Hello,

We rent out robot welding cells to firms that make sheet-metal bodies and frames. For these cells we need an X-type servo spot welding gun, 150 a year. Each cell gets a new crew every few months, so the guns are knocked, sprayed with spatter and greased late. Uptime comes first, but this is a mid-priced product and cost counts right after that.

The gun must press with 6 kN at the caps and open by at least 140 mm. It has to reach spots 220 mm in from a panel's edge, past a flange 90 mm deep on one side or the other of the sheet. Full opening to closed may take 1.2 s. The gun must find the panel by itself, with 15 mm of float each way at the caps, balanced in any attitude of the robot. We dress caps often and want to take 4 mm off each before changing it.

It goes on a wrist with an ISO 9409-1-125-6-M10 flange, on and off as one unit with hand tools. It may weigh 110 kg and fill a space 1,000 mm long, 500 wide and 850 high, with the jaw in any position. Caps are ISO 5821, 16 x 20, on the 12 mm taper.

Our weld inverters give 500 V at 1,000 Hz; we need 82 kVA at half duty, and 5 kA lasting at the caps. The cell also has a 400 V servo amplifier for the gun, air at 6 bar and 12 l/min of water at up to 6 bar. All of it arrives from the rear in a 48 mm dress pack.

We expect you to build it in a normal machine-building shop, with the usual outside suppliers for castings, forgings, sheet metal, welding, mouldings, heat treatment, grinding and surface finishes.

Regards,
Fleet engineering

The designer's answer:

**What 6 kN does to a long jaw**

A spot 220 mm inside the panel, plus room for clamps and conductors, puts the caps 366 mm from the pivot. At 6 kN the jaw needs 6 x 0.366 = 2.2 kNm. Every piece between the caps and the drive is sized on that. The robot sees none of it, only weight and movement.

The 90 mm flanges set the electrode holders. The caps' faces stand 144 and 161 mm from the arms' axes. Each holder leans 3.5 degrees toward the pivot, so that both stand in one line when new caps meet.

**Pushing the jaw shut**

The actuator lies above the pivot and pushes the lever 268 mm from it. When the caps meet, the rod stands almost square to the lever, so its leverage is greatest where force is needed. The rod must give 2.2 / 0.268 = 8.2 kN. A stroke of 111 mm opens the jaw by 25.5 degrees, or 161 mm at the caps.

A 25 x 5 ball screw needs 8,200 x 0.005 / (2π x 0.9) = 7.2 Nm. The motor gives 6 Nm, so direct drive fails. A toothed belt, 26 to 52 teeth, doubles the torque to 12 Nm before losses. At 3,000 rpm the rod moves at 125 mm/s.

The belt also lets the motor lie over the screw. In line behind it, the motor and its shaft end would add 276 mm and make the gun about 1,070 long.

Two angular contact bearings take the thrust. Straps carry it to trunnions in the side plates, so the actuator can tilt by 17 degrees as the lever swings. A holding brake in the motor keeps the jaw where it is when power goes.

**Arms that are beam, conductor and pipe**

Each arm is a CuCrZr tube, 50 outside and 16 inside. At the upper block the moment is 6 kN x 303 mm = 1.8 kNm, which gives 150 MPa; hard-drawn CuCrZr yields at about 300. Fatigue there must be worked out before release. Each arm bends by about 1.5 mm. A 40 mm arm would see twice the stress, and the pair would bend by 7 mm. The rod has 11 mm left past new caps, worth 15 mm at the tips. The thinner arms would leave under 4 mm of dressing per cap.

The bore carries water out through a 6 mm tube and back around it. A soft-soldered plug shuts the nose; it carries neither force nor current.

Laminate sleeves 3 mm thick insulate the arms in their blocks. A laminate key behind each block meets a flat and a shoulder on the arm, so a replacement arm lands at the same length and roll.

**Plates around one pivot**

The fixed jaw is two side plates on the lower block. The lever is two cheeks on the upper block, and it nests between the side plates. All four plates are 15 mm 7075-T6. A cast jaw would need patterns, and its bores and seats would still need machining; for 600 flat plates a year, milling is simpler.

The pivot carries √(8.2² + 6²) = 10 kN, or 5 kN a side. It runs on a hardened 30 mm shaft in greased, flanged bronze bushes at about 13 MPa. Each bush has its own grease groove, fed from a nipple in the shaft's end, because greasing will be late. Laminate rings insulate the side plates from the shaft.

**Where the transformer goes**

A transformer off the gun would need heavy secondary cables through the wrist, so it rides on board. Lengthways it would make the gun about 1,110 mm long, so it lies across, behind the pivot. Its rating of 82 kVA at 9.1 V is 9 kA at half duty, or 6.4 kA lasting.

Current leaves through milled copper conductors and two foil shunts of 50 x 16, one straight and one J-shaped. Their foils lie parallel to the pivot, so they flex the easy way. At 6 kA they carry 7.5 A/mm², and both ends are water cooled.

**Floating in any attitude**

A spring balances the jaws in one attitude only. A double-acting 50 mm air cylinder acts 146 mm behind the pivot: 1,963 mm² x 0.6 MPa x 0.146 m = 172 Nm pushing, and 154 pulling. I estimate the weight at 115 Nm with the jaw closed and 125 with it wide open. A proportional valve sets the pressure difference for each attitude. Full pressure holds the gun on a stop while the robot moves gently.

**Getting the gun onto the wrist**

A flange under the transformer would leave 11 mm over the plate, too little for screw heads and a key. The 10 mm steel mounting plate therefore runs on behind the box as a tail, where all six screws lie open from above. Two ribs tie the tail to the rear plate. The price is more overhang on the wrist.

**Making 150 a year**

Plates, blocks and conductors are milled from stock; shafts, bushes and holders are turned. Bores that must line up are cut in one set-up with their dowel holes. The arms are drawn tube, which saves drilling a deep bore. The actuator's tube starts as extruded profile. Journals are induction hardened and ground. Motor, transformer, ball screw, bearings, belt, cylinder, valve, shunts and caps are bought.

**Hoses and cables that move**

Water splits three ways at a manifold: the transformer, the upper arm's circuit and the lower arm's. Two flow sensors watch the returns, one for the transformer and one for both arms. Hoses of 10 mm cross near the pivot, where movement is least. Motor and resolver cables run in free loops from a clip on the actuator to the junction box. Their plugs have 6 and 12 poles and can't be swapped. A clamp on one rib takes the dress pack's pull.

**Building and servicing it**

The bracket and transformer box come first. The lever goes on the bracket, then the shaft, the far side plate, the lower arm and the near side plate. The actuator is built apart and hung on its trunnions. Conductors, shunts and hoses follow. In service the holders unscrew, each trunnion pin comes out with three screws, and the side plates slip off their dowels. Nipples serve the pivot, trunnions, rod pin and ball nut.

**Check against the brief**

- Force 6 kN: met by the drive; 8.2 kN needed at the rod; the motor could give more than 11, so the cell's amplifier must be set to limit its torque.
- Opening 140 mm: met, 161.
- Reach 220 mm: met, about 250 to the conductor clamps.
- Flanges 90 mm: met, 105 on the lower side, which is the tighter.
- Closing in 1.2 s: 0.9 s at full speed, plus ramps; to be tested.
- Float 15 mm: met, 18 each way. Balance in every attitude rests on my weight estimate; to be tested.
- Dressing 4 mm: about 5 by estimate, with 4 mm allowed for flex of the whole gun; to be tested. The arms alone take 3; the rest is still to be calculated, and past 6.7 in all the rod needs more stroke.
- Size: met, about 890 x 415 x 750 over all positions of jaw and float. The inverter's plug isn't drawn and must fit in the 85 mm of width left.
- Mass 110 kg: the working figure is 85 kg, but adding up the pieces gives about 98 with the shunts' foils. Both pass; to be weighed.
- 82 kVA: met by the transformer. 5 kA lasting: the longer shunt should stay under 95 °C at 6 kA; to be tested.
- Water: 12 l/min should need about 2.5 bar; to be tested.
- Air, flange, caps and dress pack: met, at 6 bar, 125 mm circle, 16 x 20 and 48 mm.
- Servo supply: 400 V fits; ask the buyer whether the amplifier gives 13 A at peak and reads a resolver.
- On and off as a unit with hand tools: six open screws, but 98 kg needs a hoist, and lifting points have yet to be added to the model.
- Knocks and spatter: not shown; shunts, hoses and cables need guards, which aren't in the model yet.
- Cost: not costed; parts and shop hours must be priced.

Three weak spots are mine. The rod's reserve past new caps is nearly used up by flex and dressing. The cylinder's pull beats the worst weight by only about 30 Nm, so even a modest robot move can lift the gun off its stop. About 0.2 g is enough: it needs a larger cylinder, or slower moves if the buyer agrees. The tail adds to the wrist's load; the buyer must say what the wrist can carry.

design.py (build123d, millimetres) builds the pieces and their assembly, and ends with product, the parts list, where each made piece names the folder of its shop programs. Its other words: bodies: what moves as one, the first standing still; joins: how the copies of a body hold; joints: a tree, each at 0 in the pose drawn; stops: copies that meet at the end of a range; loops: pins that close a linkage; couples: gears, screws, belts and cables; cables: drawn only; order: each copy with the way it comes from, and how far; show: about six seconds of the product at work; stands: false if it is held, hung or bolted down; mounted: what a wall, door or bench holds; part_of: the larger machine; yearly: how many are made in a year; spec: the ratings, loads, sizes and flows of such a product; drives: what moves each axis; tools: tool points with their payload; unit: two parts of one bought reducer or screw; tolerances: datums, sizes and fits that matter, by piece. Part 1 of 4:

FILE: design.py
"""X-type servo spot welding gun for a robot. x runs from the caps to the rear, y along the main pivot, z up."""
from math import acos, atan2, cos, degrees, hypot, radians, sin, sqrt, tan

from build123d import *


# ---------------------------------------------------------------- axes, from the middle of the main pivot
PIVOT_Z = 151
LEVER_ANGLE = 21.5                      # upper arm to lower arm
OPEN_MORE = 11                          # on to the buffer
LOWER_AXIS, UPPER_AXIS = -93, 167       # the arms' axes, each in its own jaw
LOWER_TIP, HOLDER_LEAN = (-362, 51), 3.5    # each holder leans toward the pivot, so that both stand in one line when the caps meet
TRUNNION, ROD_PIN, STUD = (211, 266), (-27, 267), (146, 175)
TIP_FORCE = 6000                        # newtons between the caps
FLOAT = 7.5                             # equaliser stroke each way

# ---------------------------------------------------------------- jaws
PLATE_T, SIDE_Y, CHEEK_Y = 15, 55, 35   # thickness; inner faces
FRONT, BLOCK_REAR = -72, 40
COLUMNS, DOWEL_COLUMNS = (-59, -17, 25), (-38, 4)
LOWER_ROWS, LOWER_DOWEL_Z = (-55, -90), -72
DOWEL_SLIP = 8.03                       # reamed over in what is taken off for service
CHEEK_DOWEL, STRAP_DOWEL = 8.01, 6.02   # push fits, where dowels keep two bores in line
UPPER_ROW = 37                          # bolts above and below the upper arm
SIDE_FOOT, SIDE_LEAN, EAR_R, CHEEK_BOSS_R = -105, 55, 32, 40
SPARE_HOLE, SETTING_HOLE = (105, 135), (-31, 14)
BLOCK_TOP, LUG_TOP, LUG_FOOT, LUG_Y, PINCH_Z = -44, -126, -147, 20, -138
UPPER_BLOCK_H, SLIT, SHIM_H = 98, 3, 20
KEY_Z, KEY_PLATE, KEY_SCREWS = 19, (6, 68, 16), [(y, 26.5) for y in (-26, 26)]      # the arms' keys, above their axes
LABEL, LABEL_AT, LABEL_LEAN = (74, 84, 0.61), (60, 72), -36

# ---------------------------------------------------------------- main pivot, inside
PIVOT_D, PIVOT_BUSH_D, PIVOT_FLANGE = 30, 36, (46, 2)
RING_D, RING_T, RING_SPIGOT, RING_FLAT, RING_CIRCLE, RING_CLOCK = 98, 5, 52, 43, 38, 257
RUN, PRESS, SLIP, END_PLAY = 0.05, 0.06, 0.03, 0.1
CLOSE_IN = 0.04                         # a bush is bored this much over, and closes as it is pressed in
SHAFT_SHOULDER = SIDE_Y + PLATE_T + RING_T + END_PLAY
SHAFT_END, END_WASHER, SET_SCREW_Y, RELIEF, GREASE_WAY = 90, (44, 4), 15, 2.65, 49
GREASE_GROOVE = 31.2, 3.15              # diameter and width, in the middle of each bush
THRUST_T = SIDE_Y - PIVOT_FLANGE[1] - CHEEK_Y - PLATE_T - 2 * END_PLAY     # faced to suit, which sets the end play

# ---------------------------------------------------------------- arms, along x from the holder's axis
ARM_D, NOSE_D, ARM_BORE = 50, 42, 16
ARM_RING, ARM_GROOVE, ARM_TAPER, ARM_END = 42, (2, 0.4), 130, 422
NOSE_X, NOSE_KNEE, NOSE_SLOPE, NOSE_FLATS, FLAT_END = -14, 7, 21, 27, 16
SEAT_Z, SEAT_END, SEAL_BORE = 17, 15, 19.2
EDGE_BREAK = 0.4
HOLDER_D, HOLDER_AF, COLLAR_H = 20, 24, 10
HOLDER_M, HOLDER_NECK, HOLDER_THREAD, HOLDER_TAP, HOLDER_BORES, HOLDER_WAY = 18, 16, 12, 15, (9, 7), 68     # M18 x 1.5
CAP_D, CAP_H, CAP_SOCKET, CAP_TAPER, CAP_GRIP = 16, 20, 10.5, 12, 8      # ISO 5821 F16 x 20, taper 1:10
SLEEVE_D, SLEEVE_FLANGE, CRUSH = 56, (66, 3), 0.08                        # the blocks squeeze the sleeves by CRUSH
WATER_HEAD, HEAD_FLAT, HEAD_PORTS, HEAD_SCREW = (48, 40), 19, (11, 30), 12
HEAD_SEAL, HEAD_RETURN = (24.5, 1.6), (12, 16)                            # diameter and depth
FEED_D, TUBE_D, TUBE_WALL, TUBE_FOOT, TUBE_SLANT = 6, 5, 0.5, -2, 30      # straight tubes in arm and holder
FEED_SEAT, TUBE_SEAT = FEED_D + 0.1, TUBE_D + 0.1
BUNG_TOP, BUNG_END, BUNG_ROOM, FEED_START = 2.5, 22, 19, (10, -3.5)       # the nose plug
G18, G18_PITCH, G18_DRILL, PORT_THREAD = 9.73, 0.907, 8.8, 7.5            # ISO 228 G1/8
G14, G14_PITCH, G14_DRILL = 13.16, 1.337, 11.8                            # ISO 228 G1/4

# ---------------------------------------------------------------- conductors
CLAMP_T, CLAMP_H, CLAMP_NEAR, CLAMP_FAR = 30, 80, -35, 144
CLAMP_X = FRONT - SLEEVE_FLANGE[1] - CLAMP_T / 2
CLAMP_PINCH, CLAMP_THREAD, CLAMP_WATER, CLAMP_SLIT = 32, 14, 64, (14, 4)
SENSE_AT, CLAMP_SPARE = (52, 20), (127, -18)
LINK_Y, LINK_W, LINK_T, LINK_FOOT, LINK_AHEAD, LINK_BOLT = 97, 30, 20, 11, 3, 8       # the curved conductors
LOWER_LINK, UPPER_LINK = (31, 0, 79), (110, -LEVER_ANGLE, 140)                        # rise, slope of the leg, its length
UPPER_WIDER, UPPER_SHUNT_Y = 10, 15                                                   # toward the far side, so that its shunt passes the transformer
LEG_WAY, LEG_WAY_L, BAR_WAY = (7, 2), 62, (2.5, -5)                                   # water ways: off the leg's middle, length; height and end in the bar
BAR_Y, BAR_T, BAR_FOOT, BAR_TOP, BAR_NOSE, BAR_FRONT, BAR_REAR = LINK_Y + LINK_W / 2, 20, -34, 11, 17, -62, 66
SHUNT_END, SHUNT_BOLTS = (56, 50, 16), (12, 36)                                       # the foils' width lies along the pivot
LOWER_BOW, UPPER_BOW = [(164, -64)], [(132, 94), (184, 141), (248, 169), (310, 142)]  # the foils bend on 60 or more in every pose
SHUNTS_Y = BAR_Y + BAR_T / 2, LINK_Y + UPPER_SHUNT_Y
TERMINAL_X, TERMINAL_T, TERMINAL_L = 318, 25, sum(SHUNT_BOLTS)                        # the lower one lies level with the bar's foot
UPRIGHT_X, UPRIGHT_Z = 322, 20                                                        # the upper one stands on edge, so that its shunt leaves upward
SPRING_WASHER = (10.5, 23, 2.5)                                                       # DIN 6796, pressed flat

# ---------------------------------------------------------------- bracket and transformer
BOX_X, FRONT_T, REAR_T, TOP_T, MOUNT_T = 195, 25, 15, 12, 10
BOX_Y, BOX_HALF, BOX_FOOT, BOX_TOP = -43, 125, -89, 80
TRAFO_X, TRAFO_W, TRAFO_H, TRAFO_Z = BOX_X + FRONT_T, 106, 150, -3
TRAFO_NEAR, TRAFO_FAR, TRAFO_SEAMS = -261, 84, (-208, -216, -247)
TRAFO_BOLTS = [(BOX_Y + s * 113, TRAFO_Z + t * 46) for s in (-1, 1) for t in (-1, 1)]
TRAFO_PORT_Y, TRAFO_PORTS_X, SOCKET_X = -232, (240, 308), 296
REAR_X, DECK = TRAFO_X + TRAFO_W, BOX_TOP + TOP_T
FOOT_SCREWS = [(BOX_X + FRONT_T / 2, BOX_Y + y) for y in (-60, -17, 17, 60)]
REAR_FOOT_SCREWS = [(REAR_X + REAR_T / 2, BOX_Y + y) for y in (-92, 92)]
FOOT_DOWELS = [(BOX_X + FRONT_T / 2, BOX_Y + y) for y in (-95, 95)]
TOP_SCREWS = [(x, BOX_Y + y) for x in (BOX_X + FRONT_T / 2, REAR_X + REAR_T / 2) for y in (-102, 102)]
FLANGE_X, FLANGE_CIRCLE, FLANGE_PILOT, FLANGE_D = 406, 125, 80, 160       # ISO 9409-1-125-6-M10, behind the transformer
PILOT_H, PILOT_SEAT = 6, 74                                               # the centring ring
MOUNT_EDGES = BOX_HALF + 2, 108                                           # near and far; the far one keeps clear of the lower shunt
RIB, RIB_EAR, RIB_Y, RIB_BOLTS, RIB_FEET = (100, 16, 140), (16, 49), 92, (105, 128), (22, 52, 82)
RIB_X, RIBS_Y = REAR_X + REAR_T, (BOX_Y - RIB_Y, BOX_Y + RIB_Y)
DRESS_SCREWS, DRESS_D = [(x, 62) for x in (12, 34)], 48                   # the dress pack's clamp, on either rib
HUB_R, BRACKET_TOP, BRACKET_Y = 23, 62, CHEEK_Y - PIVOT_FLANGE[1] - END_PLAY
BRACKET_BOLTS = [(y, z) for y in (-20, 20) for z in (-9, 48)]
BRACKET_DOWELS = [(y, 20) for y in (-20, 20)]
SPARE_TAPS = [(-92, -50), (-131, -50)]
TRAFO_EARTH, FRAME_EARTH, JAW_EARTH = (250, TRAFO_FAR, -62), (BOX_X + FRONT_T / 2, BOX_Y + BOX_HALF, -70), (75, -5)
SIGNAL_SOCKET = (REAR_X, 16, 30)                                          # in the rear plate's window

# ---------------------------------------------------------------- equaliser, water and air
CYL_Y, CYL_PIN_Z, CYL_SIDE, CYL_FOOT, CYL_TOP, CYL_PORTS = -119, 6, 66, 27, 102, (41, 92)   # ISO 21287, 50 bore
CYL_FAR_PORT = (19, CYL_SIDE / 2, CYL_PORTS[1] - CYL_PIN_Z)               # the upper chamber is fed from the far side
EYE_PIN, FORK_GAP, FORK_W, FORK_TOP, KEEPER = 12, 34, 58, 16.5, (14.5, 230)
FORK_BOLTS = [(CYL_Y + y, 2) for y in (-15, 15)]
STUD_D, STUD_L, STUD_FLATS, BALL_W, BALL_R = 32, 32, (27, 14), 16, 11
MANIFOLD_AT, MANIFOLD, MANIFOLD_PORTS, MANIFOLD_SCREWS, GALLERY_X = (220, -107), (40, 37, 72), (30, 54), (-8, 6), -9
MANIFOLD_SPARE = (0, -MANIFOLD[1] / 2, MANIFOLD_PORTS[1])
FOOT_BLOCK, FOOT_PITCH = (16, 46, 20), 35
RAIL_X, RAIL_FRONT, RAIL_W, RAIL_H, RAIL_ENDS = TRAFO_PORTS_X[1], 290, 30, 21, (-245, -106)
RAIL_PORTS = [-214 + 24 * k for k in range(5)]
RAIL_COUPLINGS, RAIL_SWITCH, RAIL_HOSES = RAIL_PORTS[:2], RAIL_PORTS[2], RAIL_PORTS[3:]
TRAFO_SWITCH = (RAIL_FRONT + RAIL_W, (TRAFO_PORT_Y + RAIL_COUPLINGS[0]) / 2, DECK + RAIL_H / 2)
RAIL_SCREWS = [(RAIL_FRONT + 5, y) for y in (-154, -130)]
VALVE_AT, VALVE, VALVE_PORTS = (252, -150), (60, 26, 28), ((4, 9), (22, 17))
VALVE_FAR_PORTS = ((20, 17), (-20, 9))                                    # to the upper chamber; exhaust
VALVE_SCREWS = [(VALVE_AT[0] + x, VALVE_AT[1] + 7) for x in (-5, 5)]
JUNCTION_AT, JUNCTION, SOCKET_PITCH = (296, 18), (50, 116, 42), 42
JUNCTION_SCREWS = [(JUNCTION_AT[0] - 31, JUNCTION_AT[1] + y) for y in (-45, 45)]
CLIP_AT, CLIP_TURN = (-64, -4), 35
UPPER_CLIP_AT = (-38, 10)                                                 # under the upper block

# ---------------------------------------------------------------- actuator, along x from the trunnions
BODY, BODY_R, BODY_BORE, BODY_SCREW, PILOT = 78, 8, 66, 30, 3
NOSE_FRONT, TUBE_FRONT, BLOCK_FRONT, CASE_FRONT = -56, -20, 126, 200
STRAP_T, STRAP_R, STRAP_END = 14, 33, 197
STRAP_SCREWS = [(x, z) for x in (141, 164.5, 188) for z in (-20, 20)]
STRAP_DOWELS = (141, 176)
CABLE_CLIP_AT = (112, -STRAP_R, STRAP_T / 2)                              # in the strap's edge
PIN_D, PIN_BUSH_D, PIN_BUSH_L, PIN_FLANGE = 25, 30, 13.5, (38, 1.8)
CAP_FLANGE, TRUNNION_T, TRUNNION_CIRCLE, PIN_CAP_T, PIN_CAP_CIRCLE, PIN_CAP_SPIGOT = 62, 7, 22, 4, 24.5, 36
PIN_HALF, SPACER_D, TRUNNION_WAY, ROD_PIN_WAY = 47, 48, 32, 57
EYE_R, EYE_W, EYE_NECK, EYE_SHANK, EYE_NIPPLE = 27, 28, 30, 24, (23, 0, 18)
ROD_D, ROD_L, ROD_BORE, ROD_FLANGE, SLIDE_RING = 40, 180, 28.5, (65, 11), (62, 6)
GUIDE_D, GUIDE_L, SCRAPER = 46, 30, (50, 6)
SCREW_D, LEAD, SCREW_TIP, NUT_D, NUT_L, NUT_CIRCLE = 25, 5, -27, 40, 40, 51   # DIN 69051-5, 25 x 5
NUT_ANGLES, NUT_FLATS = (45, 90, 135, 225, 270, 315), 48                      # DIN 69051-5, hole pattern 1
BEARING_X, BEARING, NUT_ROOM = 166, (20, 47, 15), 63
COVER_D, COVER_T, COVER_CIRCLE, COVER_GAP = 72, 8, 29.5, 0.2
BUFFER_FLOOR, END_DISC = 160, (27, 3)
CASE_HALF, CASE_FOOT, CASE_TOP, CASE_DEPTH, CASE_FLOOR, LID_T = 83, -50, 242, 59, 10, 5
MOTOR_Z, MOTOR_PLATE_T, MOTOR_CIRCLE, MOTOR_PILOT, MOTOR_L = 131, 12, 165, 130, 204
MOTOR_SEAT, MOTOR_PLATE_TOP, JACK_PLATE = MOTOR_PILOT + 0.1, 232, (40, 36, 5)
PLATE_SCREWS = [(y, MOTOR_Z + z) for y in (-66, 66) for z in (-85, 85)]
LID_SCREWS = [(y, z) for y in (-70, 70) for z in (-37, 46, 222)]
JACK_X, JACK_SCREWS = CASE_FRONT - MOTOR_PLATE_T / 2, [(CASE_FRONT + 16, y) for y in (-10, 10)]
MOTOR_SOCKETS = ((51, 115), (116, 147))                 # x of the mouth, z
SOCKET_Y, PLUG_D, PLUG_NUT, PLUG_KNEE, PLUG_DROP = -100, 28, 14, 40, 48    # right-angle M23 plugs
PULLEY_X, PULLEY_W, BELT_W, BELT_PITCH, TEETH, SHAFT_SEATS = 218, 30, 25, 5, (26, 52), (24, 16)
SHAFT_L, PULLEY_HUB = 50, 38                            # IEC 60072 shaft end 24 x 50; the pulley's hub reaches back to its shoulder
PULLEY_WASHER, WASHER_SPIGOT = (28, 3), (23, 9.5)       # the spigot ends just short of the motor's shaft, so that the rim clamps the pulley
KEYS = (8, 7, 40), (5, 5, 20)                           # DIN 6885: motor, screw
KEY_DEPTHS = {5: (3, 2.3), 8: (4, 3.3)}                 # DIN 6885: in the shaft, in the hub

X, Y, Z = Vector(1, 0, 0), Vector(0, 1, 0), Vector(0, 0, 1)
ON, UNDER = (Align.CENTER, Align.CENTER, Align.MIN), (Align.CENTER, Align.CENTER, Align.MAX)
PITCH = {4: 0.7, 5: 0.8, 6: 1, 8: 1.25, 10: 1.5, 12: 1.75, HOLDER_M: 1.5, G18: G18_PITCH, G14: G14_PITCH}
CORE = {4: 3.3, 5: 4.2, 6: 5, 8: 6.8, 10: 8.5, 12: 10.2, HOLDER_M: 16.5, G18: G18_DRILL, G14: G14_DRILL}
CLEAR = {4: 4.5, 5: 5.5, 6: 6.6, 8: 9, 10: 11}
HEAD = {4: 7, 5: 8.5, 6: 10, 8: 13, 10: 16, 12: 18}
KEY = {4: 3, 5: 4, 6: 5, 8: 6, 10: 8, 12: 10}


# ================================================================ sketches and features
def polar(r, angle, about=(0, 0)):
    return about[0] + r * cos(radians(angle)), about[1] + r * sin(radians(angle))


def circle_of(r, count, start=0, about=(0, 0)):
    return [polar(r, start + 360 * k / count, about) for k in range(count)]


def square_of(half):
    return [(a, b) for a in (-half, half) for b in (-half, half)]


def swung(point, angle):
    """A point (x, z) turned about the pivot's axis."""
    return polar(hypot(*point), degrees(atan2(point[1], point[0])) - angle)


def across(y):
    """The plane at y, with x and z as its axes; it looks toward -y."""
    return Plane.XZ.offset(-y)


def wrap(plane, *circles):
    """The outline that a band makes round circles (x, y, r), given anticlockwise."""
    pairs = list(zip(circles, circles[1:] + circles[:1]))
    normals = [degrees(atan2(b[1] - a[1], b[0] - a[0]) - acos((a[2] - b[2]) / hypot(b[0] - a[0], b[1] - a[1]))) for a, b in pairs]
    with BuildSketch(plane) as sketch:
        with BuildLine():
            for k, (a, b) in enumerate(pairs):
                Line(polar(a[2], normals[k], a), polar(b[2], normals[k], b))
                if a[2]:
                    CenterArc(a[:2], a[2], normals[k - 1], (normals[k] - normals[k - 1]) % 360)
        make_face()
    return sketch.sketch


def outline(plane, *corners):
    """A polygon of corners (x, y) or (x, y, radius)."""
    with BuildSketch(plane) as sketch:
        Polygon(*[c[:2] for c in corners], align=None)
        for c in corners:
            if len(c) > 2:
                fillet(sketch.vertices().sort_by_distance((*c[:2], 0))[0], c[2])
    return sketch.sketch


def half_section(*corners, plane=Plane.XZ):
    """The half section of a turned piece: corners (diameter, z) or (diameter, z, chamfer)."""
    spots, points = [Vector(c[0] / 2, c[1]) for c in corners], []
    for k, c in enumerate(corners):
        beside = spots[k - 1], spots[(k + 1) % len(spots)]
        points += [spots[k] + (s - spots[k]).normalized() * c[2] for s in beside] if len(c) > 2 else [spots[k]]
    return outline(plane, *[(p.X, p.Y) for p in points])


ALONG_X = Plane((0, 0, 0), x_dir=Z, z_dir=Y)            # half sections of pieces that lie along x


def at(point, out=Z, x=None):
    return Plane(point, x_dir=x, z_dir=out).location


def holes(points, out, d, depth, lead=0, pointed=False):
    """Holes from points on a face that looks toward out; lead: the chamfer at the mouth; pointed: with the drill's point."""
    with Locations(*[at(p, out) for p in points]):
        Cylinder(d / 2, depth, align=UNDER, mode=Mode.SUBTRACT)
        if lead:
            Cone(d / 2, d / 2 + lead, lead, align=UNDER, mode=Mode.SUBTRACT)
        if pointed:
            with Locations((0, 0, -depth)):
                Cone(0, d / 2, d / 2 * tan(radians(20)), align=UNDER, mode=Mode.SUBTRACT)


def tapped(points, out, m, depth):
    """Blind threads, drilled three pitches deeper."""
    holes(points, out, m, depth)
    holes(points, out, CORE[m], depth + 3 * PITCH[m])


def counterbored(points, out, m, through, sunk):
    holes(points, out, CLEAR[m], through)
    holes(points, out, HEAD[m] + (1.5 if m == 5 else 1), sunk)


def countersunk(points, out, m, through):
    holes(points, out, CLEAR[m], through, lead=(2.24 * m - CLEAR[m]) / 2)


def bosses(points, out, d, height):
    with Locations(*[at(p, out) for p in points]):
        Cylinder(d / 2, height, align=ON)


def slab(x, y, z, mode=Mode.ADD):
    """A box between two values on each axis."""
    with Locations((sum(x) / 2, sum(y) / 2, sum(z) / 2)):
        Box(abs(x[1] - x[0]), abs(y[1] - y[0]), abs(z[1] - z[0]), mode=mode)


def hexagon(af, z):
    with BuildSketch(Plane.XY.offset(z)) as sketch:
        RegularPolygon(af / 2, 6, major_radius=False)
    return sketch.sketch


def rounded(plane, u, v, r):
    return outline(plane, (u[0], v[0], r), (u[1], v[0], r), (u[1], v[1], r), (u[0], v[1], r))


def on_x(x, spots):
    return [(x, a, b) for a, b in spots]


def on_y(y, spots):
    return [(a, y, b) for a, b in spots]


def on_z(z, spots):
    return [(a, b, z) for a, b in spots]


# ================================================================ places worked out from the sizes
PIN_NOW = swung(ROD_PIN, LEVER_ANGLE)
CLOSING = LEVER_ANGLE - 2 * HOLDER_LEAN
UPPER_TIP = swung(LOWER_TIP, -2 * HOLDER_LEAN)
TIP_HEIGHTS = LOWER_TIP[1] - LOWER_AXIS, UPPER_AXIS - UPPER_TIP[1]
ARMS_X = [tip[0] - high * tan(radians(HOLDER_LEAN)) for tip, high in zip((LOWER_TIP, UPPER_TIP), TIP_HEIGHTS)]
LOWER_REACH, UPPER_REACH = (high / cos(radians(HOLDER_LEAN)) - SEAT_Z for high in TIP_HEIGHTS)
LEANING = Rot(0, HOLDER_LEAN, 0)
HOLDER_UP = Plane(LEANING).z_dir


def pin_reach(angle):
    pin = swung(ROD_PIN, angle)
    return hypot(TRUNNION[0] - pin[0], TRUNNION[1] - pin[1])


TILT = degrees(atan2(TRUNNION[1] - PIN_NOW[1], TRUNNION[0] - PIN_NOW[0]))
ROD_OUT = pin_reach(LEVER_ANGLE - CLOSING) - pin_reach(LEVER_ANGLE)
ROD_IN = pin_reach(LEVER_ANGLE) - pin_reach(LEVER_ANGLE + OPEN_MORE)
EYE_X = -pin_reach(LEVER_ANGLE)
ROD_X = EYE_X + EYE_NECK
NUT_X = ROD_X + ROD_L
BUFFER_T = 4
OUTER_Y, CHEEK_OUT = SIDE_Y + PLATE_T, CHEEK_Y + PLATE_T
LOWER_BOLTS = [(x, z) for x in COLUMNS for z in LOWER_ROWS]
LOWER_DOWELS = [(x, LOWER_DOWEL_Z) for x in DOWEL_COLUMNS]
TOP_BOLTS, BOTTOM_BOLTS = ([(x, UPPER_AXIS + s * UPPER_ROW) for x in COLUMNS] for s in (1, -1))
UPPER_DOWELS = [(x, UPPER_AXIS - UPPER_ROW) for x in DOWEL_COLUMNS]
PINCH_SCREWS = [(x, PINCH_Z) for x in COLUMNS]
RING_SCREWS, CAP_ANGLE = circle_of(RING_CIRCLE, 3, 60), 60
MOTOR_SCREWS = circle_of(MOTOR_CIRCLE / 2, 4, 45)
NUT_SCREWS = [polar(NUT_CIRCLE / 2, angle) for angle in NUT_ANGLES]
MOTOR_X = CASE_FRONT - MOTOR_PLATE_T
FOOT_AT = (MANIFOLD_AT[0] + MANIFOLD[0] / 2 + FOOT_BLOCK[0] / 2, MANIFOLD_AT[1])
FOOT_BLOCK_SCREWS = [(0, s * FOOT_PITCH / 2) for s in (-1, 1)]
STUD_EYE = -CYL_Y - OUTER_Y
PULLEY_D = [n * BELT_PITCH / 3.1416 - 1.14 for n in TEETH]


# ================================================================ fixed jaw and lever
def side_plate(side):
    """Its inner face lies on z = 0 on the near side, on top on the far side."""
    plane = Plane.XY.rotated((0, 0, -SIDE_LEAN))        # the plate lies lengthways on its blank
    with BuildPart() as plate:
        extrude(wrap(plane, (FRONT + 5, SIDE_FOOT + 5, 5), (BLOCK_REAR - 10, SIDE_FOOT + 12, 12), (*TRUNNION, EAR_R), (0, 0, -FRONT)), PLATE_T)
        spots = lambda points, z=PLATE_T: [plane.from_local_coords((*p, z)) for p in points]
        holes(spots([(0, 0)], PLATE_T * (side < 0)), -Z * side, RING_SPIGOT, PLATE_T, lead=0.5)
        holes(spots([TRUNNION], PLATE_T * (side < 0)), -Z * side, PIN_BUSH_D, PLATE_T, lead=0.5)
        holes(spots(LOWER_BOLTS), Z, CLEAR[10], PLATE_T)
        holes(spots(LOWER_DOWELS, PLATE_T * (side > 0)), Z * side, DOWEL_SLIP, 9)
        holes(spots(circle_of(RING_CIRCLE, 3, RING_CLOCK + 60)), Z, 5, PLATE_T)
        holes(spots(circle_of(TRUNNION_CIRCLE, 3, CAP_ANGLE, TRUNNION)), Z, 6, PLATE_T)
        holes(spots([SPARE_HOLE]), Z, 8, PLATE_T)
        if side < 0:
            holes(spots([STUD]), Z, 12, PLATE_T)
        else:
            holes(spots([JAW_EARTH]), Z, 6, PLATE_T)
    return plate.part


def make_near_side_plate():
    return side_plate(-1)


def make_far_side_plate():
    return side_plate(1)


def cheek(side, sunk, threaded):
    """A lever cheek on that side of the block; one row of bolts is sunk into it, the other screws into it."""
    inner, outer, out = side * CHEEK_Y, side * CHEEK_OUT, Y * side
    with BuildPart() as plate:
        shape = wrap(across(inner), (0, 0, CHEEK_BOSS_R), (22, 215, 20), (*ROD_PIN, EAR_R), (FRONT + 30, 238, 30), (FRONT + 30, 68, 30))
        extrude(shape, PLATE_T, dir=out)
        holes(on_y(inner, [(0, 0)]), -out, PIVOT_BUSH_D, PLATE_T, lead=0.5)
        holes(on_y(outer, [ROD_PIN]), out, PIN_CAP_SPIGOT, PLATE_T, lead=0.5)
        holes(on_y(outer, circle_of(PIN_CAP_CIRCLE, 3, CAP_ANGLE, ROD_PIN)), out, 5, PLATE_T)
        holes(on_y(outer, [SETTING_HOLE]), out, CLEAR[8], PLATE_T)
        holes(on_y(outer, threaded), out, 10, PLATE_T)
        counterbored(on_y(outer, sunk), out, 10, PLATE_T, 9)
        holes(on_y(inner, UPPER_DOWELS), -out, CHEEK_DOWEL, 9)
    return plate.part


def make_near_cheek():
    return cheek(-1, TOP_BOLTS, BOTTOM_BOLTS)


def make_far_cheek():
    return cheek(1, BOTTOM_BOLTS, TOP_BOLTS)


def make_lower_block():
    half = [(LUG_Y, LUG_FOOT, 1), (LUG_Y, LUG_TOP, 10), (SIDE_Y, SIDE_FOOT + 3), (SIDE_Y, BLOCK_TOP)]
    with BuildPart() as block:
        extrude(outline(Plane.YZ.offset(FRONT), *half, *[(-c[0], *c[1:]) for c in half[::-1]]), BLOCK_REAR - FRONT, dir=X)
        holes([(FRONT, 0, LOWER_AXIS)], -X, SLEEVE_D, BLOCK_REAR - FRONT, lead=1)
        slab((FRONT, BLOCK_REAR), (-SLIT / 2, SLIT / 2), (LUG_FOOT, LOWER_AXIS), Mode.SUBTRACT)
        for side in (-1, 1):
            tapped(on_y(side * SIDE_Y, LOWER_BOLTS), Y * side, 10, 17)
            holes(on_y(side * SIDE_Y, LOWER_DOWELS), Y * side, 8, 12)
        counterbored(on_y(-LUG_Y, PINCH_SCREWS), -Y, 8, LUG_Y, 6)
        holes(on_y(0, PINCH_SCREWS), -Y, 8, LUG_Y)
        tapped([(*CLIP_AT, BLOCK_TOP)], Z, 5, 10)
        tapped([(BLOCK_REAR, y, LOWER_AXIS + z) for y, z in KEY_SCREWS], X, 5, 12)
    return block.part


def make_upper_block():
    top = UPPER_AXIS + UPPER_BLOCK_H / 2
    with BuildPart() as block:
        slab((FRONT, BLOCK_REAR), (-CHEEK_Y, CHEEK_Y), (top - UPPER_BLOCK_H, top))
        holes([(FRONT, 0, UPPER_AXIS)], -X, SLEEVE_D, BLOCK_REAR - FRONT, lead=1)
        slab((FRONT, BLOCK_REAR), (-SLIT / 2, SLIT / 2), (UPPER_AXIS, top), Mode.SUBTRACT)
        holes(on_y(CHEEK_Y, TOP_BOLTS + BOTTOM_BOLTS), Y, CLEAR[10], 2 * CHEEK_Y)
        for side in (-1, 1):
            holes(on_y(side * CHEEK_Y, UPPER_DOWELS), Y * side, 8, 13)
        tapped([(*UPPER_CLIP_AT, top - UPPER_BLOCK_H)], -Z, 5, 10)
        tapped([(BLOCK_REAR, y, UPPER_AXIS + z) for y, z in KEY_SCREWS], X, 5, 12)
    return block.part


def make_slit_shim():
    # the lever screws draw the upper block shut on it, back to the shape in which it was bored, so that the cheeks stay parallel
    top = UPPER_AXIS + UPPER_BLOCK_H / 2
    with BuildPart() as shim:
        slab((FRONT, BLOCK_REAR), (-SLIT / 2, SLIT / 2), (top - SHIM_H, top))
        holes(on_y(SLIT / 2, TOP_BOLTS), Y, CLEAR[10], SLIT)
    return shim.part


def make_rating_plate():
    with BuildPart() as plate:
        extrude(rounded(Plane.XY, (-LABEL[0] / 2, LABEL[0] / 2), (-LABEL[1] / 2, LABEL[1] / 2), 3), LABEL[2])
    return plate.part


# ================================================================ main pivot
def make_pivot_shaft():
    d = PIVOT_D - RUN
    half = [(d, SET_SCREW_Y - 4), (28, SET_SCREW_Y - 4), (28, SET_SCREW_Y + 4), (d, SET_SCREW_Y + 4), (d, SHAFT_SHOULDER, 1),
            (17.6, SHAFT_SHOULDER), (17.6, SHAFT_SHOULDER + RELIEF), (20, SHAFT_SHOULDER + RELIEF), (20, SHAFT_END, 1.2), (0, SHAFT_END)]
    with BuildPart() as shaft:
        revolve(half_section(*[(c[0], -c[1], *c[2:]) for c in half[::-1]], *half), Axis.Z)        # ends M20 x 1.5
        for side in (-1, 1):
            holes([(0, 0, side * SHAFT_END)], Z * side, 6, 8)
            holes([(0, 0, side * SHAFT_END)], Z * side, CORE[6], GREASE_WAY)                      # grease way
            holes([(d / 2, 0, side * (y + PLATE_T / 2)) for y in (CHEEK_Y, SIDE_Y)], X, 3, d / 2)   # an outlet into each bush's groove
    return shaft.part


def flanged_bush(bore, outside, length, flange):
    with BuildPart() as bush:
        revolve(half_section((bore + CLOSE_IN, -length, 0.5), (outside + PRESS, -length, 0.5), (outside + PRESS, 0), (flange[0], 0), flange, (bore + CLOSE_IN, flange[1], 0.5)), Axis.Z)
    return bush.part


def make_pivot_bush():
    with BuildPart() as bush:
        add(flanged_bush(PIVOT_D, PIVOT_BUSH_D, PLATE_T, PIVOT_FLANGE))
        with Locations((0, 0, -PLATE_T / 2)):
            Cylinder(GREASE_GROOVE[0] / 2, GREASE_GROOVE[1], mode=Mode.SUBTRACT)
    return bush.part


def ring(bore, outside, thickness):
    with BuildPart() as piece:
        Cylinder(outside / 2, thickness, align=ON)
        Cylinder(bore / 2, thickness, align=ON, mode=Mode.SUBTRACT)
    return piece.part


def make_thrust_washer():
    return ring(30.5, PIVOT_FLANGE[0], THRUST_T)


def make_end_washer():
    with BuildPart() as washer:
        revolve(half_section((20.5, 0), (END_WASHER[0], 0), (*END_WASHER, 1), (20.5, END_WASHER[1])), Axis.Z)
    return washer.part


def make_pivot_ring():
    with BuildPart() as piece:
        revolve(half_section((PIVOT_BUSH_D, -PLATE_T, 0.5), (RING_SPIGOT - 2 * RUN, -PLATE_T, 0.5), (RING_SPIGOT - 2 * RUN, 0), (RING_D, 0), (RING_D, RING_T, 0.5),
                             (31, RING_T), (31, 0.5), (PIVOT_BUSH_D, 0.5)), Axis.Z)
        slab((RING_FLAT, RING_D), (-RING_D, RING_D), (0, RING_T), Mode.SUBTRACT)
        countersunk(on_z(RING_T, RING_SCREWS), Z, 5, RING_T)
    return piece.part


# ================================================================ arms and electrodes
def slope_nose():
    extrude(outline(Plane.XZ, (NOSE_X, NOSE_KNEE), (NOSE_X, -NOSE_D), polar(NOSE_D, NOSE_SLOPE - 90, (NOSE_X, NOSE_KNEE))), NOSE_D / 2, both=True, mode=Mode.SUBTRACT)


ARM_STOPS = [BLOCK_REAR - x for x in ARMS_X]


def make_arm():
    # one length of hard-drawn tube with a plug in its nose, as no drill goes this deep
    r, seat = NOSE_D / 2, [HOLDER_UP * SEAT_Z]
    with BuildPart() as arm:
        revolve(half_section((ARM_BORE, NOSE_X), (NOSE_D, NOSE_X), (NOSE_D, ARM_RING), (ARM_D, ARM_TAPER), (ARM_D, ARM_END), (ARM_BORE, ARM_END), plane=ALONG_X), Axis.X)
        with Locations(at((ARM_RING, 0, 0), X)):
            Torus(r + ARM_GROOVE[0] - ARM_GROOVE[1], ARM_GROOVE[0], mode=Mode.SUBTRACT)
        slope_nose()
        for side in (-1, 1):
            flat = NOSE_FLATS / 2
            cut = outline(Plane.XY, (-r, side * flat), (FLAT_END, side * flat, 8), (FLAT_END, side * (flat + 9)), (-r, side * (flat + 9)))
            extrude(cut, r, both=True, mode=Mode.SUBTRACT)
        with Locations(LEANING * Pos(SEAT_END - r, 0, SEAT_Z)):
            Box(NOSE_D, NOSE_D, r, align=ON, mode=Mode.SUBTRACT)
        front = [face for face in arm.faces().filter_by(GeomType.PLANE) if face.center().X < NOSE_X / 2]
        rim = [edge for face in front for edge in face.edges() if max(hypot(v.Y, v.Z) for v in edge.vertices()) > r - 0.1]
        chamfer([*rim, arm.faces().sort_by(Axis.X)[-1].outer_wire().edge()], EDGE_BREAK)
        tapped(seat, HOLDER_UP, HOLDER_M, HOLDER_TAP)
        holes(seat, HOLDER_UP, SEAL_BORE, RELIEF, lead=0.3)
        for stop, side in zip(ARM_STOPS, (1, -1)):                      # flat and shoulder for the key of the lower jaw, and of the upper
            slab((stop, ARM_END), (-r, r), (side * KEY_Z, side * ARM_D), Mode.SUBTRACT)
        tapped(on_x(ARM_END, square_of(HEAD_SCREW)), X, 5, 12)
    return arm.part


def make_arm_key():
    # the arm is pushed in under it up to its shoulder, which sets the tip in length and in roll
    thick, wide, high = KEY_PLATE
    with BuildPart() as key:
        extrude(rounded(Plane.YZ, (-wide / 2, wide / 2), (KEY_Z + RUN, KEY_Z + high), 3), thick)
        countersunk(on_x(thick, KEY_SCREWS), X, 5, thick)
    return key.part


def make_nose_plug():
    # shuts the arm's bore and turns the feed water up into the holder; the return runs over its flat
    x, z = FEED_START
    with BuildPart() as plug:
        bosses([(NOSE_X, 0, 0)], X, ARM_BORE - 0.1, BUNG_END - NOSE_X)
        slope_nose()
        extrude(wrap(Plane.XY.offset(BUNG_TOP), (0, 0, BUNG_ROOM / 2), (BUNG_END, 0, BUNG_ROOM / 2)), ARM_BORE, mode=Mode.SUBTRACT)
        holes([(BUNG_END, 0, z)], X, FEED_D + 0.2, BUNG_END - x)
        holes([(BUNG_END, 0, z)], X, 4.2, BUNG_END + 3)
        holes([HOLDER_UP * 4], HOLDER_UP, TUBE_SEAT, 4 - TUBE_FOOT)
        holes([HOLDER_UP * 4], HOLDER_UP, TUBE_D - 2 * TUBE_WALL, 4 - z)
    return plug.part


def holder(reach, cone):
    """From its seat to the cap's face is reach; the shank narrows over cone. The O-ring lies in the thread's relief."""
    neck, tip, (wide, narrow) = reach - CAP_H - 1.5, reach - CAP_H + CAP_GRIP, HOLDER_BORES
    with BuildPart() as piece:
        revolve(half_section((wide, -HOLDER_THREAD), (HOLDER_M, -HOLDER_THREAD, 1), (HOLDER_M, -RELIEF), (HOLDER_NECK, -RELIEF), (HOLDER_NECK, 0), (HOLDER_D, 0), (HOLDER_D, neck - cone),
                             (14, neck), (CAP_TAPER + 0.15, neck), (CAP_TAPER - CAP_GRIP / 10, tip), (narrow, tip), (narrow, HOLDER_WAY), (wide, HOLDER_WAY)), Axis.Z)
        extrude(hexagon(HOLDER_AF, 0), COLLAR_H)
        holes([(0, 0, COLLAR_H)], Z, wide, COLLAR_H)
    return piece.part


def make_lower_holder():
    return holder(LOWER_REACH, 17)


def make_upper_holder():
    return holder(UPPER_REACH, 6)


def make_cap():
    with BuildPart() as cap:
        revolve(outline(Plane.XZ, (CAP_TAPER / 2, -CAP_H), (CAP_D / 2, -CAP_H), (CAP_D / 2, 0, 5.5), (0, 0), (0, CAP_SOCKET - CAP_H + 2),
                        (CAP_TAPER / 2 - CAP_SOCKET / 20, CAP_SOCKET - CAP_H)), Axis.Z)
    return cap.part


FEED_L = ARM_END + HEAD_RETURN[1] + 8 - FEED_START[0]


def make_feed_tube():
    return ring(FEED_D - 2 * TUBE_WALL, FEED_D, FEED_L)


def tube_tip(reach):
    return SEAT_Z + reach - CAP_H + CAP_GRIP


def water_tube(reach):
    # stands in the nose plug; its tip is cut aslant, so that the cap can't shut it
    tip = tube_tip(reach)
    with BuildPart() as tube:
        with BuildSketch(Plane.XY.offset(TUBE_FOOT)):
            Circle(TUBE_D / 2)
            Circle(TUBE_D / 2 - TUBE_WALL, mode=Mode.SUBTRACT)
        extrude(amount=tip + TUBE_D)
        split(bisect_by=Plane(Pos(0, 0, tip) * Rot(0, TUBE_SLANT, 0)), keep=Keep.BOTTOM)
    return tube.part


def make_lower_water_tube():
    return water_tube(LOWER_REACH)


def make_upper_water_tube():
    return water_tube(UPPER_REACH)


def make_arm_sleeve():
    length = BLOCK_REAR - FRONT
    with BuildPart() as sleeve:
        revolve(half_section((ARM_D, -SLEEVE_FLANGE[1], 1), (SLEEVE_FLANGE[0], -SLEEVE_FLANGE[1]), (SLEEVE_FLANGE[0], 0), (SLEEVE_D + CRUSH, 0), (SLEEVE_D + CRUSH, length, 1),
                             (ARM_D, length), plane=ALONG_X), Axis.X)
        slab((-SLEEVE_FLANGE[1], length), (-2, 2), (0, -SLEEVE_FLANGE[0]), Mode.SUBTRACT)
    return sleeve.part


def make_water_head():
    # feed at the rear port into the tube, return round the tube to the front port
    d, length = WATER_HEAD
    with BuildPart() as head:
        revolve(half_section((HEAD_SEAL[0], 0), (d, 0), (d, length, 1), (0, length), (0, HEAD_SEAL[1]), HEAD_SEAL, plane=ALONG_X), Axis.X)
        holes([(0, 0, 0)], -X, *HEAD_RETURN, pointed=True)              # its cone leads the feed tube into its reamed seat
        holes([(0, 0, 0)], -X, FEED_SEAT, HEAD_PORTS[1])
        slab((0, length), (-d, d), (HEAD_FLAT, d), Mode.SUBTRACT)
        ports = [(x, 0, HEAD_FLAT) for x in HEAD_PORTS]
        holes(ports, Z, G18, 9)
        holes(ports[:1], Z, G18_DRILL, HEAD_FLAT)
        holes(ports[1:], Z, G18_DRILL, HEAD_FLAT + FEED_D / 2 + 0.5, pointed=True)
        holes(on_x(length, square_of(HEAD_SCREW)), X, CLEAR[5], length)
    return head.part


# ================================================================ conductors
def make_conductor_clamp():
    h, t = CLAMP_H / 2, CLAMP_T / 2
    with BuildPart() as clamp:
        extrude(outline(Plane.YZ, (-17, -h, 8), (CLAMP_FAR, -h, 22), (CLAMP_FAR, h, 22), (-17, h, 8), (CLAMP_NEAR, 20, 8), (CLAMP_NEAR, -20, 8)), t, both=True)
        holes([(t, 0, 0)], X, ARM_D, CLAMP_T, lead=0.5)
        with Locations(Pos(0, CLAMP_SLIT[0], 0) * Rot(-135, 0, 0)):
            Box(CLAMP_T, CLAMP_SLIT[1], CLAMP_H, align=ON, mode=Mode.SUBTRACT)
        counterbored([(0, CLAMP_PINCH, h)], Z, 8, CLAMP_H - CLAMP_THREAD, 9)
        holes([(0, CLAMP_PINCH, -h)], -Z, 8, CLAMP_THREAD)
        holes([(0, LINK_Y + s * LINK_BOLT, h) for s in (-1, 1)], Z, CLEAR[8], CLAMP_H)
        holes([(0, CLAMP_WATER, h)], Z, G18_DRILL, CLAMP_H)              # cooling way
        for side in (-1, 1):
            holes([(0, CLAMP_WATER, side * h)], Z * side, G18, 9)
        holes([(t, *CLAMP_SPARE)], X, 8, CLAMP_T)
        tapped([(-t, *SENSE_AT)], -X, 4, 7)
    return clamp.part


def leg_end(rise, slope, length):
    """The end of a conductor's leg; x runs along the leg."""
    return Pos(-LINK_AHEAD, 0, rise) * Rot(0, -slope, 0) * Pos(length, 0, 0)


def conductor(rise, slope, length, outer_r, inner_r, foot_r, end_r, wider=0):
    """It stands with its foot on z = 0."""
    t, mitre = LINK_T / 2, LINK_T / 2 * tan(radians(45 - slope / 2))
    front, rear, tip = -LINK_AHEAD - t, -LINK_AHEAD + t, polar(length, slope, (-LINK_AHEAD, rise))
    with BuildPart() as link:
        extrude(outline(across(LINK_W / 2), (front, 0), (CLAMP_T / 2, 0), (CLAMP_T / 2, LINK_FOOT), (rear, LINK_FOOT, foot_r), (rear, rise - mitre, inner_r),
                        polar(t, slope - 90, tip), (*polar(t, slope + 90, tip), end_r), (front, rise + mitre, outer_r)), LINK_W + wider, dir=-Y)
        tapped([(0, s * LINK_BOLT, 0) for s in (-1, 1)], -Z, 8, 13)
    return link.part


def make_lower_conductor():
    with BuildPart() as link:
        add(conductor(*LOWER_LINK, 30, 5, 4.5, 14))     # the round end keeps it 7 from the pivot's nut
        tapped([(leg_end(*LOWER_LINK) * Pos(-x, LINK_W / 2, 0)).position for x in SHUNT_BOLTS], Y, 10, 21)
    return link.part


UPPER_SEAT = leg_end(*UPPER_LINK) * at((-sum(SHUNT_BOLTS), -UPPER_SHUNT_Y, -LINK_T / 2), -Z, X)
LEG_PORTS = [(leg_end(*UPPER_LINK) * at((0, *LEG_WAY), X), LEG_WAY_L + 5), (leg_end(*UPPER_LINK) * at((-LEG_WAY_L, LEG_WAY[0], -LINK_T / 2), -Z), LINK_T / 2 + 1)]


def make_upper_conductor():
    with BuildPart() as link:
        add(conductor(*UPPER_LINK, 44, 24, 6, 1, UPPER_WIDER))
        with Locations(*[UPPER_SEAT * Pos(x, 0, 0) for x in SHUNT_BOLTS]):
            Cylinder(5, LINK_T, align=UNDER, mode=Mode.SUBTRACT)        # M10 for the shunt
        for port, depth in LEG_PORTS:                                   # water runs along under the shunt's end
            with Locations(port):
                Cylinder(G18 / 2, PORT_THREAD, align=UNDER, mode=Mode.SUBTRACT)
                Cylinder(G18_DRILL / 2, depth, align=UNDER, mode=Mode.SUBTRACT)
    return link.part


BAR_BOLTS = [(CLAMP_X - LINK_AHEAD + LOWER_LINK[2] - x, LOWER_AXIS + CLAMP_H / 2 + LOWER_LINK[0]) for x in SHUNT_BOLTS]
BAR_PORTS = ((BAR_REAR, SHUNTS_Y[0], BAR_WAY[0]), X), ((BAR_WAY[1], BAR_Y + BAR_T, BAR_WAY[0]), Y)


def make_lower_bar():
    corners = (BAR_REAR, BAR_FOOT, 3), (BAR_REAR, BAR_TOP, 3), (-18, BAR_TOP, 12), (-27, BAR_NOSE, 5), (BAR_FRONT, BAR_NOSE, 3), (BAR_FRONT, BAR_FOOT, 3)
    with BuildPart() as bar:
        extrude(outline(across(BAR_Y), *corners), BAR_T, dir=Y)
        holes(on_y(BAR_Y + BAR_T, BAR_BOLTS), Y, CLEAR[10], BAR_T)
        tapped([(BAR_REAR - SHUNT_END[0] + x, SHUNTS_Y[0], BAR_FOOT) for x in SHUNT_BOLTS], -Z, 10, 21)
        for (point, out), depth in zip(BAR_PORTS, (BAR_REAR - BAR_WAY[1] + 5, BAR_T / 2 - 1)):
            holes([point], out, G18, PORT_THREAD)
            holes([point], out, G18_DRILL, depth)
    return bar.part


def make_shunt_end():
    # the 0.1 mm foils are press-welded solid here and leave toward +x
    length, wide, thick = SHUNT_END
    with BuildPart() as end:
        extrude(outline(Plane.XY, (0, -wide / 2, 5), (length, -wide / 2), (length, wide / 2), (0, wide / 2, 5)), thick)
        holes([(x, 0, thick) for x in SHUNT_BOLTS], Z, CLEAR[10], thick)
    return end.part


# ================================================================ bracket and transformer box
def make_bracket():
    with BuildPart() as bracket:
        with BuildSketch(across(0)):
            Circle(HUB_R)
            add(outline(Plane.XY, (0, -HUB_R), (BOX_X, -HUB_R), (BOX_X, BRACKET_TOP), (BOX_X - 30, BRACKET_TOP, 20), (30, HUB_R, 40), (0, HUB_R)))
            add(wrap(Plane.XY, (55, 3, 13), (140, 15, 25)), mode=Mode.SUBTRACT)
        extrude(amount=BRACKET_Y, both=True)
        holes([(0, -BRACKET_Y, 0)], -Y, PIVOT_D, 2 * BRACKET_Y, lead=1)
        holes([(0, s * SET_SCREW_Y, HUB_R) for s in (-1, 1)], Z, 6, HUB_R)
        tapped(on_x(BOX_X, BRACKET_BOLTS), X, 10, 21)
        holes(on_x(BOX_X, BRACKET_DOWELS), X, 8, 11)
    return bracket.part


BOX_SPAN = (BOX_Y - BOX_HALF, BOX_Y + BOX_HALF)
RIB_SCREWS = [(y, BOX_FOOT + z) for y in RIBS_Y for z in RIB_BOLTS]
RIB_FOOT_SCREWS = [(RIB_X + x, y) for y in RIBS_Y for x in RIB_FEET]
FLANGE_AT, MOUNT_UNDER = (FLANGE_X, BOX_Y), BOX_FOOT - MOUNT_T
FLANGE_PIN = polar(FLANGE_CIRCLE / 2, 0, FLANGE_AT)


def make_front_plate():
    with BuildPart() as plate:
        slab((BOX_X, TRAFO_X), BOX_SPAN, (BOX_FOOT, BOX_TOP))
        holes(on_x(BOX_X, TRAFO_BOLTS), -X, CLEAR[10], FRONT_T)
        holes(on_x(BOX_X, SPARE_TAPS), -X, 8, FRONT_T)
        holes(on_x(BOX_X, BRACKET_DOWELS), -X, DOWEL_SLIP, 11)
        counterbored(on_x(TRAFO_X, BRACKET_BOLTS), X, 10, FRONT_T, 11)
        counterbored(on_x(TRAFO_X, FORK_BOLTS), X, 8, FRONT_T, 11)
        tapped(on_z(BOX_FOOT, FOOT_SCREWS), -Z, 10, 22)
        holes(on_z(BOX_FOOT, FOOT_DOWELS), -Z, DOWEL_SLIP, 11)
        tapped([FRAME_EARTH], Y, 6, 11)
        tapped(on_z(BOX_TOP, TOP_SCREWS[:2]), Z, 8, 15)
    return plate.part


def make_rear_plate():
    # steadies the transformer from behind
    with BuildPart() as plate:
        slab((REAR_X, REAR_X + REAR_T), BOX_SPAN, (BOX_FOOT, BOX_TOP))
        extrude(rounded(Plane.YZ.offset(REAR_X), (BOX_Y - 76, BOX_Y + 76), (TRAFO_Z - 56, TRAFO_Z + 56), 20), REAR_T, mode=Mode.SUBTRACT)
        holes(on_x(REAR_X, TRAFO_BOLTS), -X, CLEAR[10], REAR_T)
        holes(on_x(REAR_X, RIB_SCREWS), -X, 10, REAR_T)
        tapped(on_z(BOX_FOOT, REAR_FOOT_SCREWS), -Z, 8, 17)
        tapped(on_z(BOX_TOP, TOP_SCREWS[2:]), Z, 8, 15)
    return plate.part


def make_top_plate():
    with BuildPart() as plate:
        extrude(rounded(Plane.XY.offset(BOX_TOP), (BOX_X, REAR_X + REAR_T), (BOX_SPAN[0] + 4, BOX_SPAN[1] - 4), 4), TOP_T)
        holes(on_z(DECK, TOP_SCREWS), Z, CLEAR[8], TOP_T)
        feet = [(FOOT_AT[0] + x, FOOT_AT[1] + y) for x, y in FOOT_BLOCK_SCREWS]
        holes(on_z(DECK, feet + RAIL_SCREWS + VALVE_SCREWS + JUNCTION_SCREWS), Z, 5, TOP_T)
    return plate.part

def make_mounting_plate():
    """The finished gun goes on the robot by its tail, where all six screws lie open from above."""
    near, far = ([(BOX_X - 2, y, 3), (RIB_X, y, 40), (RIB_X + RIB[0] + 6, RIB_Y + RIB[1] / 2 + 2, 15), (FLANGE_X + FLANGE_D / 2, 30, 60)] for y in MOUNT_EDGES)
    with BuildPart() as plate:
        extrude(outline(Plane.XY.offset(BOX_FOOT), *[(x, BOX_Y - y, r) for x, y, r in near], *[(x, BOX_Y + y, r) for x, y, r in far[::-1]]), MOUNT_T, dir=-Z)
        window = rounded(Plane.XY.offset(MOUNT_UNDER), (TRAFO_X + 4, REAR_X - 6), (BOX_Y - MOUNT_EDGES[0] + 27, BOX_Y + MOUNT_EDGES[1] - 27), 20)
        extrude(window, MOUNT_T, dir=Z, mode=Mode.SUBTRACT)
        holes(on_z(MOUNT_UNDER, FOOT_SCREWS), -Z, CLEAR[10], MOUNT_T)
        countersunk(on_z(MOUNT_UNDER, REAR_FOOT_SCREWS + RIB_FOOT_SCREWS), -Z, 8, MOUNT_T)      # no head stands in the wrist's way
        holes(on_z(MOUNT_UNDER, FOOT_DOWELS), -Z, 8, MOUNT_T)
        holes(on_z(MOUNT_UNDER, [FLANGE_AT]), -Z, PILOT_SEAT, MOUNT_T, lead=1)
        holes(on_z(MOUNT_UNDER, circle_of(FLANGE_CIRCLE / 2, 6, 30, FLANGE_AT)), -Z, CLEAR[10], MOUNT_T)      # ISO 9409-1-125-6-M10
        holes(on_z(MOUNT_UNDER, [FLANGE_PIN]), -Z, 10, MOUNT_T)
    return plate.part


def make_centring_ring():
    # its 80 h7 spigot enters the 80 H7 recess of the ISO 9409-1 flange
    with BuildPart() as piece:
        revolve(half_section((64, -PILOT_H, 0.5), (FLANGE_PILOT, -PILOT_H, 1), (FLANGE_PILOT, 0), (PILOT_SEAT + PRESS, 0), (PILOT_SEAT + PRESS, MOUNT_T - 1, 0.5), (64, MOUNT_T - 1, 0.5)), Axis.Z)
    return piece.part


def make_mount_rib():
    # ties the mounting plate's tail to the rear plate
    (length, thick, high), (ear, ear_h) = RIB, RIB_EAR
    with BuildPart() as rib:
        extrude(outline(Plane.XZ, (0, 0), (length, 0), (length, 22, 5), (ear, high - ear_h, 8.5), (ear, high, 3), (0, high)), thick / 2, both=True)
        holes([(ear, 0, z) for z in RIB_BOLTS], X, CLEAR[10], ear)
        tapped([(x, 0, 0) for x in RIB_FEET], -Z, 8, 17)
        holes(on_y(thick / 2, DRESS_SCREWS), Y, 8, thick)
    return rib.part


def make_transformer():
    low, high = TRAFO_Z - TRAFO_H / 2, TRAFO_Z + TRAFO_H / 2
    with BuildPart() as case:
        extrude(rounded(across(TRAFO_NEAR), (TRAFO_X, REAR_X), (low, high), 4), TRAFO_FAR - TRAFO_NEAR, dir=Y)
        chamfer(case.faces().sort_by(Axis.Y)[0].edges(), 1.5)
        for y in TRAFO_SEAMS:
            slab((TRAFO_X, REAR_X), (y - 1, y + 1), (low, high), Mode.SUBTRACT)
            extrude(rounded(across(y - 1), (TRAFO_X + 2, REAR_X - 2), (low + 2, high - 2), 3), 2, dir=Y)
        holes(on_x(TRAFO_X, TRAFO_BOLTS), -X, 10, 18)
        holes(on_x(REAR_X, TRAFO_BOLTS), X, 10, 18)
        counterbored([(TRAFO_X, -181, TRAFO_Z + z) for z in (-45, 0, 45)], -X, 10, 18, 4)
        holes([(x, TRAFO_PORT_Y, high) for x in TRAFO_PORTS_X], Z, G18, 9)
        holes([(x, TRAFO_PORT_Y, high) for x in TRAFO_PORTS_X], Z, 6, 24)
        holes([(TRAFO_PORTS_X[0], TRAFO_PORT_Y, high - 21)], -X, 6, TRAFO_PORTS_X[1] - TRAFO_PORTS_X[0])
        holes([(SOCKET_X, TRAFO_NEAR, TRAFO_Z)], -Y, 44, 12)
        lid_screws = [(x, TRAFO_NEAR, z) for x in (TRAFO_X + 10, REAR_X - 10) for z in (low + 16, high - 16)]
        holes(lid_screws, -Y, 7, 3)
        bosses([Vector(p) + Y * 3 for p in lid_screws], -Y, 5.5, 2.5)
        bosses([SIGNAL_SOCKET], X, 16, 12)
        holes([TRAFO_EARTH], Y, 6, 12)
    return case.part


TERMINAL_BOLTS = [(TERMINAL_X - x, SHUNTS_Y[0], BAR_FOOT) for x in SHUNT_BOLTS]
UPRIGHT_BOLTS = [(UPRIGHT_X, SHUNTS_Y[1], UPRIGHT_Z + z) for z in SHUNT_BOLTS]


def make_transformer_terminal():
    with BuildPart() as terminal:
        slab((TERMINAL_X - TERMINAL_L, TERMINAL_X), (TRAFO_FAR, SHUNTS_Y[0] + SHUNT_END[1] / 2), (BAR_FOOT, BAR_FOOT + TERMINAL_T))
        holes(TERMINAL_BOLTS, -Z, 10, TERMINAL_T)
    return terminal.part


def make_upright_terminal():
    with BuildPart() as terminal:
        slab((UPRIGHT_X - TERMINAL_T, UPRIGHT_X), (TRAFO_FAR, SHUNTS_Y[1] + SHUNT_END[1] / 2), (UPRIGHT_Z, UPRIGHT_Z + TERMINAL_L))
        holes(UPRIGHT_BOLTS, X, 10, TERMINAL_T)
    return terminal.part


def make_primary_socket():
    with BuildPart() as socket:
        revolve(half_section((0, -12), (44, -12), (44, 0), (50, 0), (50, 3, 1), (38, 3), (38, -7), (0, -7)), Axis.Z)
        bosses(on_z(-7, circle_of(11, 3, 90)), Z, 6, 9)
    return socket.part


# ================================================================ equaliser
def make_equaliser_fork():
    x, y = STUD[0], CYL_Y - FORK_W / 2
    with BuildPart() as fork:
        extrude(wrap(across(y), (x - 7, FORK_TOP - 18.5, 18.5), (BOX_X, -13, 0), (BOX_X, FORK_TOP, 0)), FORK_W, dir=Y)
        extrude(rounded(Plane.XY, (x - 50, x + 24), (CYL_Y - FORK_GAP / 2, CYL_Y + FORK_GAP / 2), 7), 30, both=True, mode=Mode.SUBTRACT)
        holes([(x, y, CYL_PIN_Z)], -Y, EYE_PIN, FORK_W, lead=0.5)
        holes(on_y(y, [polar(*KEEPER, (x, CYL_PIN_Z))]), -Y, 6, FORK_W / 2)
        tapped(on_x(BOX_X, FORK_BOLTS), X, 8, 18.5)
    return fork.part


def make_fork_pin():
    grip = FORK_W + END_PLAY
    with BuildPart() as pin:
        revolve(half_section((0, 5), (22, 5, 1), (22, 0), (EYE_PIN - SLIP, 0), (EYE_PIN - SLIP, -grip, 0.5), (7.7, -grip), (7.7, -grip - RELIEF), (10, -grip - RELIEF), (10, -grip - 16, 1), (0, -grip - 16)), Axis.Z)
        slab((KEEPER[0] - 5.05, 12), (-12, 12), (0, 5), Mode.SUBTRACT)
    return pin.part


def make_equaliser_stud():
    seat = STUD_EYE - BALL_W / 2
    with BuildPart() as stud:
        revolve(half_section((12.5, 0), (STUD_D, 0), (STUD_D, STUD_L, 2), (17, STUD_L), (17, seat), (12.5, seat)), Axis.Z)
        for side in (-1, 1):
            slab((side * STUD_FLATS[0] / 2, side * STUD_D), (-STUD_D, STUD_D), (STUD_FLATS[1], STUD_L), Mode.SUBTRACT)
    return stud.part


PISTON_Z, PISTON_T = 58, 40


def make_air_cylinder():
    """With its swivel flange; the origin lies on the pin."""
    h, foot, top = CYL_SIDE / 2, CYL_FOOT - CYL_PIN_Z, CYL_TOP - CYL_PIN_Z
    with BuildPart() as body:
        extrude(rounded(Plane.XY.offset(foot - 7), (-h, h), (-h, h), 7), top - foot + 7)
        for turn in (0, 90, 180):
            with Locations(Rot(0, 0, turn + 180) * Pos(0, 0, foot)), Locations((h, -12), (h, 12)) if turn != 90 else Locations((h, -18), (h, 18)):
                Box(6, 4, top - foot, align=ON, mode=Mode.SUBTRACT)
        extrude(wrap(across(0), (0, 0, 13), (15, foot - 6, 0), (-15, foot - 6, 0)), FORK_GAP / 2 - 0.2, both=True)
        holes([(0, -h, 0)], -Y, EYE_PIN, CYL_SIDE)
        holes([(0, 0, PISTON_Z + PISTON_T / 2 + FLOAT)], Z, 50, PISTON_T + 2 * FLOAT)
        holes([(0, 0, top)], Z, 16.1, 20)
        holes([(a, b, top) for a, b in square_of(23.25)], Z, 11, 4)
        ports = [(0, -h, z - CYL_PIN_Z) for z in CYL_PORTS]
        holes(ports, -Y, G18, PORT_THREAD)
        holes(ports, -Y, 3, 12)
        holes([CYL_FAR_PORT], Y, G18, PORT_THREAD)
        holes([CYL_FAR_PORT], Y, 3, 22)
    return body.part


ROD_END_H = 50


def make_piston_rod():
    nut = STUD[1] - CYL_PIN_Z - ROD_END_H
    with BuildPart() as rod:
        bosses([(0, 0, PISTON_Z - PISTON_T / 2)], Z, 49.9, PISTON_T)
        bosses([(0, 0, PISTON_Z)], Z, 16, nut - 8 - PISTON_Z)
        bosses([(0, 0, nut - 8)], Z, 12, 24)            # M12 x 1.25
    return rod.part


def make_rod_end():
    with BuildPart() as eye:
        bosses([(0, -6, 0)], Y, 32, 12)
        revolve(half_section((0, -ROD_END_H), (17, -ROD_END_H), (17, -22), (12, -14), (0, -14)), Axis.Z)
        extrude(hexagon(19, -ROD_END_H), 7)
        Sphere(BALL_R + 0.03, mode=Mode.SUBTRACT)
        holes([(0, 0, -ROD_END_H)], -Z, 12, 22)
    return eye.part


def make_rod_end_ball():
    with BuildPart() as ball:
        Sphere(BALL_R)
        Box(3 * BALL_R, BALL_W, 3 * BALL_R, mode=Mode.INTERSECT)
        holes([(0, BALL_W / 2, 0)], Y, EYE_PIN + 0.1, BALL_W)
    return ball.part
